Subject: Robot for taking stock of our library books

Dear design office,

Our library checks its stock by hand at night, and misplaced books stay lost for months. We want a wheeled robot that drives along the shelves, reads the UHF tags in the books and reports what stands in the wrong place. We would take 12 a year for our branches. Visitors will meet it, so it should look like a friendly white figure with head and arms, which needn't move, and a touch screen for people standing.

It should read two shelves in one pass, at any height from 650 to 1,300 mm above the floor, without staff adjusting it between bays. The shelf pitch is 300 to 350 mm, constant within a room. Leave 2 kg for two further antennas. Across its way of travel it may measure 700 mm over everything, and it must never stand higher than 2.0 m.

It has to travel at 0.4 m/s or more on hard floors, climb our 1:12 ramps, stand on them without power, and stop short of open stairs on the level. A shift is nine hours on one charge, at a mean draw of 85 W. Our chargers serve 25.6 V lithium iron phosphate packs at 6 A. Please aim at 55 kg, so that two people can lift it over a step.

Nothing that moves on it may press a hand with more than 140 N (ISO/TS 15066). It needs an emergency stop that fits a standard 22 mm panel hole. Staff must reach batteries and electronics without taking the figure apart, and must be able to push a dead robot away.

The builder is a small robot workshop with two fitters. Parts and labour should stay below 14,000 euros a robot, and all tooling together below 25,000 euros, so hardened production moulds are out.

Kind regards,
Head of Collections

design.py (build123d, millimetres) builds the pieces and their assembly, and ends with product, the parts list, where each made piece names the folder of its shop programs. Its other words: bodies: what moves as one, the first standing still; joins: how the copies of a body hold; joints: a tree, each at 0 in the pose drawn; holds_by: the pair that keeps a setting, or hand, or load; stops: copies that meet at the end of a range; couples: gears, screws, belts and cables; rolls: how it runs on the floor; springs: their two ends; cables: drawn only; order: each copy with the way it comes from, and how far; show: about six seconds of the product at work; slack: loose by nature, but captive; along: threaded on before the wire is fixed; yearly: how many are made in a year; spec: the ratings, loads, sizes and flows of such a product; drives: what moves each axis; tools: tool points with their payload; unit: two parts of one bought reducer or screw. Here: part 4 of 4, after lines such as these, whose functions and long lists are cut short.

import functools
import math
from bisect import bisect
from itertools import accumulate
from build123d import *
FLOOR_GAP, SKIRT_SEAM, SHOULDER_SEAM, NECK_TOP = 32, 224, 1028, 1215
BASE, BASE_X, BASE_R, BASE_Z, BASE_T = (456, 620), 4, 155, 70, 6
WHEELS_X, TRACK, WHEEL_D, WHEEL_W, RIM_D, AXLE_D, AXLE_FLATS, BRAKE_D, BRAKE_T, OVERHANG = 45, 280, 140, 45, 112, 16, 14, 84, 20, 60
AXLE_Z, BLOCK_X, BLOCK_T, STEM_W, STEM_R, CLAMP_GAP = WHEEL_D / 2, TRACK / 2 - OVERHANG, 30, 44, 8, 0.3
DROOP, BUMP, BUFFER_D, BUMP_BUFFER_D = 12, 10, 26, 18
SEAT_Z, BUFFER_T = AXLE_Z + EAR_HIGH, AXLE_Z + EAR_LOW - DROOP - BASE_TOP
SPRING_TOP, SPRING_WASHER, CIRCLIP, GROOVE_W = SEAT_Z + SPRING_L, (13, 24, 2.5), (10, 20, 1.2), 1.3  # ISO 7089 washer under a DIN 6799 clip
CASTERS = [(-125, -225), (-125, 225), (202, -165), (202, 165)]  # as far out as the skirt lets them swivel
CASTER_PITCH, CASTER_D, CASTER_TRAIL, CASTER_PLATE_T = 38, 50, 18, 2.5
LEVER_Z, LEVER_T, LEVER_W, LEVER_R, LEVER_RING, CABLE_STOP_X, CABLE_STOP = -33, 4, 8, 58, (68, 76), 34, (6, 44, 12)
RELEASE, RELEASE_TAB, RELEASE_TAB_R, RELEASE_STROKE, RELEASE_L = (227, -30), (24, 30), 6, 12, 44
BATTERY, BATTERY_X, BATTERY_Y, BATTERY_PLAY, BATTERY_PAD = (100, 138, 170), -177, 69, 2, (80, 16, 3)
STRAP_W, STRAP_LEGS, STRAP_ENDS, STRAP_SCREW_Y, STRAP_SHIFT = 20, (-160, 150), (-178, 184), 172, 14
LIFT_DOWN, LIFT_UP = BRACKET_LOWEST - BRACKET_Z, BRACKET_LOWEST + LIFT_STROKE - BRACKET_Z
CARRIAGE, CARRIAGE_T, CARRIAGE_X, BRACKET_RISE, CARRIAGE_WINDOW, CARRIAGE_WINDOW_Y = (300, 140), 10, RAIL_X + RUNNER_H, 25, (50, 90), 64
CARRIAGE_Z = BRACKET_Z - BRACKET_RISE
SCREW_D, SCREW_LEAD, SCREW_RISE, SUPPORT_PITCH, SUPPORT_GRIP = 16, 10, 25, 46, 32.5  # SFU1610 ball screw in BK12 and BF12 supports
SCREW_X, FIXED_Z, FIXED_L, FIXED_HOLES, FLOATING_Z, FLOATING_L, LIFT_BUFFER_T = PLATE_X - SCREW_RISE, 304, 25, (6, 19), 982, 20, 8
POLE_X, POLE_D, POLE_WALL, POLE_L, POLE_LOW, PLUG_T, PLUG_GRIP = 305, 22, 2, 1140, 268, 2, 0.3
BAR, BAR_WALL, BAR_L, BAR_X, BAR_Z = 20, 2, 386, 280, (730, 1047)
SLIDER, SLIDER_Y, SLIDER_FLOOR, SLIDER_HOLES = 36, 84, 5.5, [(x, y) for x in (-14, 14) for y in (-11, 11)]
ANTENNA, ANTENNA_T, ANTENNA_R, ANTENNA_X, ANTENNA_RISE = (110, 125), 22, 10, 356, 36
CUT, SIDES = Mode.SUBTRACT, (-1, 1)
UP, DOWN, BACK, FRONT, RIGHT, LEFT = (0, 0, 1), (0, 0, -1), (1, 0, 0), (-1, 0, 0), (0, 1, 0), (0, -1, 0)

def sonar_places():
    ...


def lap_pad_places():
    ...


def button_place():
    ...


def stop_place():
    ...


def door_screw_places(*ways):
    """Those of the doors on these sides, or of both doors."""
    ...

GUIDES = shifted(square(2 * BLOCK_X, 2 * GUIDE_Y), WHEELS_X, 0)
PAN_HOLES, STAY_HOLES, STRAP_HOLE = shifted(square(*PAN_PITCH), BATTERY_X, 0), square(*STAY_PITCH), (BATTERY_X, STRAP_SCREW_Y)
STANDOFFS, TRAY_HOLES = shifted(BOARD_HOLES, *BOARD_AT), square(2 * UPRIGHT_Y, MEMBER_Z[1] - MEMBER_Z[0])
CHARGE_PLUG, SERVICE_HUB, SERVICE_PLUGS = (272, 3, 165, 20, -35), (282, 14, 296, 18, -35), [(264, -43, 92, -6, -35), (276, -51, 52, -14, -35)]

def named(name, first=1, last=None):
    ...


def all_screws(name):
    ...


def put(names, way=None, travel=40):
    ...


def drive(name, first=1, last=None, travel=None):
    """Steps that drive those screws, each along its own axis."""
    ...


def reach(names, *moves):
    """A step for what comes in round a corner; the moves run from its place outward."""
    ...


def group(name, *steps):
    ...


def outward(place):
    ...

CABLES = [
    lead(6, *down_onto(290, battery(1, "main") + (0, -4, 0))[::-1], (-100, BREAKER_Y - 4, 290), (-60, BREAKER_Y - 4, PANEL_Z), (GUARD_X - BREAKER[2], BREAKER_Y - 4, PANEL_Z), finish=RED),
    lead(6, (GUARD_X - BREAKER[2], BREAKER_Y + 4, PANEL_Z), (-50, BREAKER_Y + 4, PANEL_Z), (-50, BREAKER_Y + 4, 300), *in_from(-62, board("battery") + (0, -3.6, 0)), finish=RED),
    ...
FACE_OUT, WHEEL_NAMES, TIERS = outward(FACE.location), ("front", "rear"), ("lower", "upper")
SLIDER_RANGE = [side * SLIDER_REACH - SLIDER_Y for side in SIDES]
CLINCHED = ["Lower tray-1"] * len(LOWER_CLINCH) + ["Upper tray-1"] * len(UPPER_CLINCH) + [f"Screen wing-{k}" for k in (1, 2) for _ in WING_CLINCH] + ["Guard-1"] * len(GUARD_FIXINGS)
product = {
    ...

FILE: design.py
    "bodies": {
        "chassis": ["Base plate-1"],
        **{f"{end} block": [f"Axle block-{k}", f"Axle cap-{k}", f"Hub stator-{k}", f"Wheel brake-{k}", *named("Bush", 2 * k - 1, 2 * k), *named("Cap screw", 4 * k - 3, 4 * k)] for k, end in enumerate(WHEEL_NAMES, 1)},
        **{f"{end} wheel": [f"Hub rotor-{k}", f"Tyre-{k}"] for k, end in enumerate(WHEEL_NAMES, 1)},
        **{f"{end} lever": [f"Brake lever-{k}"] for k, end in enumerate(WHEEL_NAMES, 1)}, "brake release": ["Release knob-1"],
        **{f"fork {k}": [f"Caster fork-{k}"] for k in range(1, 5)}, **{f"roller {k}": [f"Caster wheel-{k}"] for k in range(1, 5)},
        "charge plug": ["Charge plug-1"], "service hub": ["Service hub-1"],
        "screw": ["Ball screw-1", "Fixed bearing-1", "Floating bearing-1", "Lock nut-1", "Coupling-1", "Motor rotor-1"],
        "mast": ["Carriage-1", "Nut housing-1", "Ball nut-1", "Chain end-2", *named("Chain screw", 3, 4),
                 *(c for name, n in (("Runner", 4), ("Bracket", 2), ("Hole plug", 4), ("Eye plate", 4), ("Pole", 2), ("Pole plug", 4), ("Cross clamp", 4), ("Crossbar", 2), ("Bar plug", 4))
                   for c in named(name, 1, n)),
                 *(c for name in ("Flange screw", "Runner screw", "Housing screw", "Bracket bolt", "Eye screw", "Eye pinch screw", "Clamp pinch screw", "Set screw") for c in all_screws(name))],
        **{f"{tier} slider": [*(f"{name}-{k}" for name in ("Slider", "Slider liner", "Antenna arm", "Arm liner", "Knob", "Antenna", "Antenna plug")), *named("Slider screw", 4 * k - 3, 4 * k), *named("Antenna screw", 4 * k - 3, 4 * k)]
           for k, tier in enumerate(TIERS, 1)},
    },
    "joins": [
        *([f"{name}-1", "Body-1", "glue"] for name in ("Front lug", "Rear lug", "Door frame", "Front door frame")),  # abraded, primed and bonded with methacrylate adhesive, which fills the scatter of the inner face
        *([f"Rib tape-{k}", piece, "glue"] for k in (1, 2) for piece in (f"Back rib-{k}", "Body-1")),
        *([f"Door insert-{k}", "Door frame-1" if k < 5 else "Front door frame-1", "press"] for k in range(1, 9)),
        *([f"Lap pad-{k}", "Skirt-1", "glue"] for k in range(1, 7)),
        *([f"Battery pad-{k}", on_what, "glue"] for k, on_what in enumerate(["Battery pan-1"] * 4 + ["Battery strap-1"] * 2, 1)),
        ["Bezel-1", "Monitor-1", "glue"],  # stretch-release tape, which is drawn out by its tabs to reach the monitor's screws
        *([f"{tape}-{k}", f"{piece}-{k}", "glue"] for tape, piece in (("Slider liner", "Slider"), ("Arm liner", "Antenna arm")) for k in (1, 2)),
        ["Lift buffer-1", "Fixed support-1", "glue"], ["Lift buffer-2", "Floating support-1", "glue"],
        ["Post tube-1", "Post foot-1", "weld"], ["Post tube-1", "Post head-1", "weld"],  # TIG fillets
        ["Coupling-1", "Motor rotor-1", "clamp"], ["Coupling-1", "Ball screw-1", "clamp"],
        ["Floating bearing-1", "Ball screw-1", "press"],  # a push fit behind the circlip that comes with the support
        *([f"Bush-{k}", f"Axle block-{(k + 1) // 2}", "glue"] for k in range(1, 5)),  # retaining compound, which sets with both bushings on their posts
        *([f"{name}-{k}", f"Guide post-{k}", kind] for name, kind in (("Wheel buffer", "press"), ("Bump buffer", "press"), ("Spring clip", "snap")) for k in range(1, 5)),
        *([f"Clinch nut-{k}", sheet, "press"] for k, sheet in enumerate(CLINCHED, 1)),
        *([f"Standoff-{k}", "Lower tray-1", "press"] for k in range(1, len(STANDOFFS) + 1)),
        # With their pinch screws slack, the poles slide in the eyes and the crossbars on the poles, to suit the shelves; both are listed as tightened
        *([f"Eye plate-{k}", f"Pole-{(k + 1) // 2}", "clamp"] for k in range(1, 5)),
        *([f"Cross clamp-{k + 1}", f"Pole-{k % 2 + 1}", "clamp"] for k in range(4)),
        *([f"Hole plug-{k}", f"Bracket-{(k + 1) // 2}", "press"] for k in range(1, 5)),
        *([f"Pole plug-{k}", f"Pole-{(k + 1) // 2}", "press"] for k in range(1, 5)),
        *([f"Bar plug-{k}", f"Crossbar-{(k + 1) // 2}", "press"] for k in range(1, 5)),
    ],

    "joints": [
        {"name": "lift", "type": "slide", "on": "chassis", "moves": "mast", "at": [CARRIAGE_X, 0, CARRIAGE_Z], "axis": UP, "range": [LIFT_DOWN, LIFT_UP]},
        {"name": "lift screw", "type": "hinge", "on": "chassis", "moves": "screw", "at": [SCREW_X, 0, FIXED_Z], "axis": UP},
        *({"name": f"{tier} slider", "type": "slide", "on": "mast", "moves": f"{tier} slider", "at": [BAR_X, SLIDER_Y, z], "axis": RIGHT, "range": SLIDER_RANGE, "holds_by": [f"Knob-{k}", f"Crossbar-{k}"]}
          for k, (tier, z) in enumerate(zip(TIERS, BAR_Z), 1)),
        # The load is the floor, against which the springs press the wheel; it drops below the level only into a dip or when the robot is lifted
        *({"name": f"{end} suspension", "type": "slide", "on": "chassis", "moves": f"{end} block", "at": [WHEELS_X + x * BLOCK_X, 0, AXLE_Z], "axis": UP, "range": [-DROOP, BUMP], "holds_by": "load"} for x, end in zip(SIDES, WHEEL_NAMES)),
        *({"name": f"{end} wheel", "type": "hinge", "on": f"{end} block", "moves": f"{end} wheel", "at": [WHEELS_X + x * TRACK / 2, 0, AXLE_Z], "axis": BACK} for x, end in zip(SIDES, WHEEL_NAMES)),
        {"name": "brake release", "type": "slide", "on": "chassis", "moves": "brake release", "at": [*RELEASE, SKIRT_SEAM], "axis": UP, "range": [0, RELEASE_STROKE], "holds_by": ["Release knob-1", "Release barrel-1"]},
        *({"name": f"{end} lever", "type": "hinge", "on": f"{end} block", "moves": f"{end} lever", "at": [WHEELS_X + x * (TRACK / 2 + LEVER_Z), 0, AXLE_Z], "axis": [-x, 0, 0]} for x, end in zip(SIDES, WHEEL_NAMES)),
        *({"name": f"swivel {k}", "type": "hinge", "on": "chassis", "moves": f"fork {k}", "at": [x, y, BASE_Z - 10], "axis": UP} for k, (x, y) in enumerate(CASTERS, 1)),
        *({"name": f"roller {k}", "type": "hinge", "on": f"fork {k}", "moves": f"roller {k}", "at": [x, y + CASTER_TRAIL, CASTER_D / 2], "axis": BACK} for k, (x, y) in enumerate(CASTERS, 1)),
        # Both dangle freely on their leads, as do the two service plugs
        *({"name": name, "type": "ball", "on": "chassis", "moves": name, "at": list(at[:3]), "axis": UP, "range": [-2, 2], "slack": True} for name, at in (("charge plug", CHARGE_PLUG), ("service hub", SERVICE_HUB))),
    ],
    "stops": [
        *({"joint": "brake release", "at": end, "between": ["Release knob-1", "Release barrel-1"]} for end in (0, RELEASE_STROKE)),
        {"joint": "lift", "at": LIFT_DOWN, "between": ["Ball nut-1", "Lift buffer-1"]}, {"joint": "lift", "at": LIFT_UP, "between": ["Ball nut-1", "Lift buffer-2"]},
        *({"joint": f"{tier} slider", "at": end, "between": [f"Antenna arm-{k}", f"Cross clamp-{2 * k - 1 + side}"]} for k, tier in enumerate(TIERS, 1) for side, end in enumerate(SLIDER_RANGE)),
        *(stop for k, end in enumerate(WHEEL_NAMES, 1) for stop in (
            {"joint": f"{end} suspension", "at": -DROOP, "between": [f"Axle block-{k}", f"Wheel buffer-{2 * k}"]},
            {"joint": f"{end} suspension", "at": BUMP, "between": [f"Axle block-{k}", f"Bump buffer-{2 * k}"]})),
    ],
    "couples": [{"follows": "lift screw", "drive": "lift", "ratio": -360 / SCREW_LEAD, "between": ["Ball screw-1", "Ball nut-1"], "unit": True},
                *({"follows": f"{end} lever", "drive": "brake release", "ratio": math.degrees(1 / LEVER_R), "cable": True} for end in WHEEL_NAMES)],
    "springs": [{"copy": f"Spring-{k + 1}", "from": [f"{WHEEL_NAMES[k // 2]} block", [x, y, SEAT_Z]], "to": ["chassis", [x, y, SPRING_TOP]]} for k, (x, y) in enumerate(GUIDES)],
    "drives": [
        # On a lead of 10 mm at 90%. The driver stops with an alarm at 0.27 N m going up, where the mast takes 50 of the 150 N, and at 0.05 N m going down, where the mast adds to 28 N:
        # a hand feels 100 N at most either way, with payload too. Nothing slips between motor and screw, so the brake holds 700 N and the encoder keeps the height.
        {"joint": "lift", "by": ["Motor case-1", "Motor rotor-1"], "rated": 120, "peak": 150, "speed": 100, "brake": True},
        # 410 degrees a second is 0.5 m/s. The tyres grip 107 N, twice the pull of a 1:12 ramp; the brakes stop it within 0.1 m of a floor sensor's signal.
        # The driver ramps at 0.5 m/s2. The knob in the service opening lifts both brakes without current, for pushing.
        *({"joint": f"{end} wheel", "by": [f"Hub stator-{k}", f"Hub rotor-{k}"], "rated": 4, "peak": 10, "speed": 410, "brake": True} for k, end in enumerate(WHEEL_NAMES, 1)),
    ],
    "tools": [{"on": "Crossbar-2", "at": [ANTENNA_X, 0, BAR_Z[1]], "payload_kg": 2}],
    "rolls": {"along": LEFT, "wheels": [*([f"{end} wheel", f"Tyre-{k}"] for k, end in enumerate(WHEEL_NAMES, 1)), *([f"roller {k}", f"Caster wheel-{k}"] for k in range(1, 5))]},
    "cables": CABLES,
    "order": [
        put("Base plate-1"),
        *(put([f"Caster {part}-{k}" for part in ("plate", "fork", "wheel")], DOWN) for k in range(1, 5)), *drive("Caster screw", travel=80),
        put(named("Skirt spacer", 1, 4), DOWN), *drive("Spacer screw"), put(named("Base grommet", 1, 4), UP, 15),
        *(step for k in range(1, 5) for step in (
            group(f"floor sensor {k}", put(f"Floor bracket-{k}"), put(f"Floor sensor-{k}", DOWN), *drive("Sensor screw", 2 * k - 1, 2 * k)), put(f"@floor sensor {k}", DOWN))), *drive("Foot screw"),
        put(named("Guide post", 1, 4) + named("Deck post", 1, 6), UP, 10), *drive("Base screw"), put(named("Wheel buffer", 1, 4), UP, 150),
        *(step for k, end in enumerate(WHEEL_NAMES, 1) for step in (
            group(f"{end} wheel unit", put(f"Axle block-{k}"), put(named("Bush", 2 * k - 1, 2 * k), DOWN, 65), put([f"Hub stator-{k}", f"Hub rotor-{k}", f"Wheel brake-{k}", f"Brake lever-{k}", f"Tyre-{k}"], DOWN, 160),
                  put(f"Axle cap-{k}", DOWN), *drive("Cap screw", 4 * k - 3, 4 * k)),
            put(f"@{end} wheel unit", UP, 150))),
        put(named("Bump buffer", 1, 4), UP, 65), put(named("Spring", 1, 4), UP, 75), put(named("Spring washer", 1, 4), UP, 25), put(named("Spring clip", 1, 4), FRONT, 20),
        group("pan", put("Battery pan-1"), put(named("Battery pad", 1, 4), UP)), put("@pan", UP, 150), put(named("Battery stop", 1, 4), UP, 90), *drive("Pan screw", travel=100),
        put("Wheel driver-1", UP, 150), *drive("Driver screw"),
        group("lidar", put("Lidar riser-1"), put("Lidar-1", UP), *drive("Lidar screw")), put("@lidar", UP, 150), *drive("Riser screw"),
        put("Skirt-1", DOWN, 240), put(named("Skirt washer", 1, 4), DOWN), *drive("Skirt screw"),
        *(put(f"Lap pad-{k}", outward(at), 20) for k, at in enumerate(lap_pad_places(), 1)),
        put(["Power button-1", "Button cap-1"], outward(button_place())), put("Button nut-1", tuple(-v for v in outward(button_place())), 25),
        *(step for k, at in enumerate(sonar_places(), 1) for step in (put(f"Sonar-{k}", outward(at), 25), put(f"Sonar nut-{k}", tuple(-v for v in outward(at)), 16))),
        # The lift is built on the standing frame. The rails' shoulders line up the carriage, the carriage lines up the supports, and the nut and the motor are tightened last.
        group("tower", put("Lift plate-1"), put(named("Upright", 3, 4), FRONT, 60), put(named("Cross member", 1, 8), FRONT, 60), *drive("Plate screw"), put(named("Upright", 1, 2), FRONT),
              put(named("Limit switch", 1, 2), BACK, 45), put(named("Switch nut", 1, 2), BACK), put("Chain end-1", BACK), *drive("Chain screw", 1, 2),
              put(named("Rail", 1, 2), BACK), *drive("Rail screw"), put(["Runner-1", "Runner-3"], UP, 560), put(["Runner-2", "Runner-4"], UP, 480),
              group("carriage", put("Carriage-1"), put("Chain end-2", FRONT), *drive("Chain screw", 3, 4)), put("@carriage", BACK), *drive("Runner screw"),
              group("screw", put(["Ball screw-1", "Ball nut-1"]), put("Nut housing-1", UP, 480),
                    put("Lift buffer-1", DOWN, 65), put(["Fixed support-1", "Fixed bearing-1"], DOWN, 60), put("Lock nut-1", DOWN), put("Coupling-1", DOWN),
                    put("Lift buffer-2", UP), put(["Floating support-1", "Floating bearing-1"], UP)),
              put("@screw", FRONT, 180), *drive("Housing screw"), *drive("Support screw"),
              reach(named("Flange screw", 1, 3), (0, 0, -90), (120, 0, 0)), reach(named("Flange screw", 4, 6), (0, 0, -90), (-160, 0, 0)),
              group("motor", put("Motor mount-1"), put(["Motor case-1", "Motor rotor-1"], DOWN), *drive("Motor screw")), put("@motor", DOWN), *drive("Mount screw"),
              group("lower tray", put("Lower tray-1"), put(named("Clinch nut", 1, 8) + named("Standoff", 1, len(STANDOFFS)), BACK)), put("@lower tray", FRONT),
              group("upper tray", put("Upper tray-1"), put(named("Clinch nut", 9, 16), BACK)), put("@upper tray", FRONT), *drive("Tray screw"),
              put(["Lift driver-1", "Converter-1", "Power board-1", "Computer-1", "Reader-1"], FRONT), *drive("Box screw"), *drive("Board screw"),
              put("Deck-1", DOWN, 110), put("Top plate-1", UP), *drive("Upright screw"), put(named("Grommet", 1, 2) + ["Deck grommet-1"], UP, 15),
              group("guard", put("Guard-1"), put(named("Clinch nut", 21, 22), UP, 10), put(named("Gland", 1, 4), DOWN, 15), put(named("Gland nut", 1, 4), UP, 10),
                    put(named("Rib pin", 1, 2), UP, 10), *drive("Pin screw"),
                    put(["Main breaker-1", "Stop socket-1"], FRONT, 30), put(named("Switch nut", 3, 4), BACK, 30)),
              put("@guard", BACK, 70), *drive("Guard screw"), reach(["Release barrel-1", "Release knob-1"], (0, 0, 50), (50, 0, 0)), put("Switch nut-5", DOWN)),
        put("@tower", UP, 110), *drive("Deck screw", 1, 2, 60), reach(named("Deck screw", 3, 4), (0, 0, 30), (-210, 0, 0), (0, 0, 60)), *drive("Deck screw", 5, travel=60),
        *(reach([f"Rim stay-{k}"], (math.copysign(5, -x), math.copysign(5, -y), 0), (0, 0, 20)) for k, (x, y) in enumerate(STAY_HOLES, 1)),
        put(named("Slot washer", 13, 16), UP, 10), *drive("Stay screw"),
        group("shell", put("Body-1"), put("Front lug-1", BACK), put("Rear lug-1", FRONT),
              *(step for k in (1, 2) for step in (group(f"rib {k}", put(f"Back rib-{k}"), put(f"Rib tape-{k}", BACK)), reach([f"@rib {k}"], (-40, 0, 0), (0, 0, -760)))),
              group("door frame", put("Door frame-1"), *(put(f"Door insert-{k}", outward(at), 15) for k, at in enumerate(door_screw_places(RIGHT), 1))), reach(["@door frame"], (0, -60, 0), (0, 0, -360)),
              group("front door frame", put("Front door frame-1"), *(put(f"Door insert-{k}", outward(at), 15) for k, at in enumerate(door_screw_places(FRONT), 5))), reach(["@front door frame"], (60, 0, 0), (0, 0, -760)),
              put(["Stop collar-1", "Stop head-1"], outward(stop_place())), put("Stop contacts-1", tuple(-v for v in outward(stop_place())), 25)),
        put("@shell", UP, 820), put(named("Slot washer", 1, 4), UP, 10), *drive("Lug screw"), put("Stop plug-1", BACK),
        group("post", put("Post foot-1"), put("Post tube-1", UP), put("Post head-1", FACE_OUT)), put("@post", UP), put(named("Slot washer", 5, 8), UP, 30), *drive("Post screw", travel=40),
        put("Head-1", UP, 300),
        *(step for k, y in ((1, 1), (2, -1)) for step in (
            group(f"wing {k}", put(f"Screen wing-{k}"), put(named("Clinch nut", 15 + 2 * k, 16 + 2 * k), tuple(-v for v in FACE_OUT), 10)),
            reach([f"@wing {k}"], (0, y * 26, 0), (80 * v for v in FACE_OUT)))),
        put(named("Slot washer", 9, 12), FACE_OUT, 10), *drive("Wing screw"),
        put(["Monitor-1", "Glass bed-1", "Touch glass-1"], FACE_OUT, 50), *drive("Monitor screw"), put("Bezel-1", FACE_OUT),
        *(step for k in (1, 2) for step in (
            group(f"bracket {k}", put(f"Bracket-{k}"), put(f"Eye plate-{2 * k - 1}", DOWN), put(f"Eye plate-{2 * k}", UP), *drive("Eye screw", 8 * k - 7, 8 * k)), put(f"@bracket {k}", BACK, 60))),
        *drive("Bracket bolt"), put(named("Hole plug", 1, 4), BACK, 8), put(named("Pole", 1, 2), UP, 360), *drive("Eye pinch screw"),
        *(step for k, z in enumerate(BAR_Z, 1) for step in (
            group(f"tier {k}", put(f"Crossbar-{k}"), group(f"slider {k}", put(f"Slider-{k}"), put(f"Slider liner-{k}", UP)), put(f"@slider {k}", DOWN),
                  group(f"antenna {k}", put(f"Antenna arm-{k}"), put(f"Arm liner-{k}", DOWN), put(f"Antenna-{k}", BACK), *drive("Antenna screw", 4 * k - 3, 4 * k), put(f"Antenna plug-{k}", FRONT, 15)),
                  put(f"@antenna {k}", UP), *drive("Slider screw", 4 * k - 3, 4 * k), put(f"Knob-{k}", UP, 15),
                  put(f"Cross clamp-{2 * k - 1}", LEFT, 80), put(f"Cross clamp-{2 * k}", RIGHT, 80), *drive("Set screw", 2 * k - 1, 2 * k),
                  put(f"Bar plug-{2 * k - 1}", LEFT), put(f"Bar plug-{2 * k}", RIGHT)),
            put(f"@tier {k}", UP, POLE_LOW + POLE_L - z + 70))),
        *drive("Clamp pinch screw"), put(["Pole plug-1", "Pole plug-3"], DOWN), put(["Pole plug-2", "Pole plug-4"], UP),
        put(["Charge plug-1", "Service hub-1", *named("Service plug", 1, 2)], BACK, 20),
        # The batteries go in last, by the service door, past the tower and down through the deck's notch.
        *(reach([f"Battery-{k}"], (0, 0, 90), (18, 0, 0), (0, 0, 70), (15, 120 - y * BATTERY_Y, 0), (60, 65, 0), (112, 0, 0), (0, 0, 48), (0, 260, 0)) for k, y in enumerate(SIDES, 1)),
        group("strap", put("Battery strap-1"), put(named("Battery pad", 5, 6), DOWN)), reach(["@strap"], (0, STRAP_SHIFT, 0), (0, 0, 100), (156, 0, 0), (0, 520, 0)),
        reach(["Strap screw-1"], (0, 0, 100), (200, 0, 0), (0, 200, 0)), put("Door-1", RIGHT), put("Front door-1", FRONT), *drive("Door screw"),
    ],
    # It scans one bay of shelves low, raises the antennas and scans the next bay high. It always runs lidar first, and comes round again for the other tiers;
    # it backs only to get clear, at 0.1 m/s behind its five sonars. The limit switches trip 8 and 10 mm before the buffers.
    "show": [{"move": {"lift": LIFT_DOWN + 12}, "seconds": 1}, {"move": {"roll": 300}, "seconds": 1.6}, {"move": {"lift": LIFT_UP - 12}, "seconds": 1.8}, {"move": {"roll": 600}, "seconds": 1.6}, {"move": {"lift": 0}, "seconds": 1.2}],
    "spec": {"grams": 55000, "volts": 25.6, "watts": 85, "run_hours": 9},
}
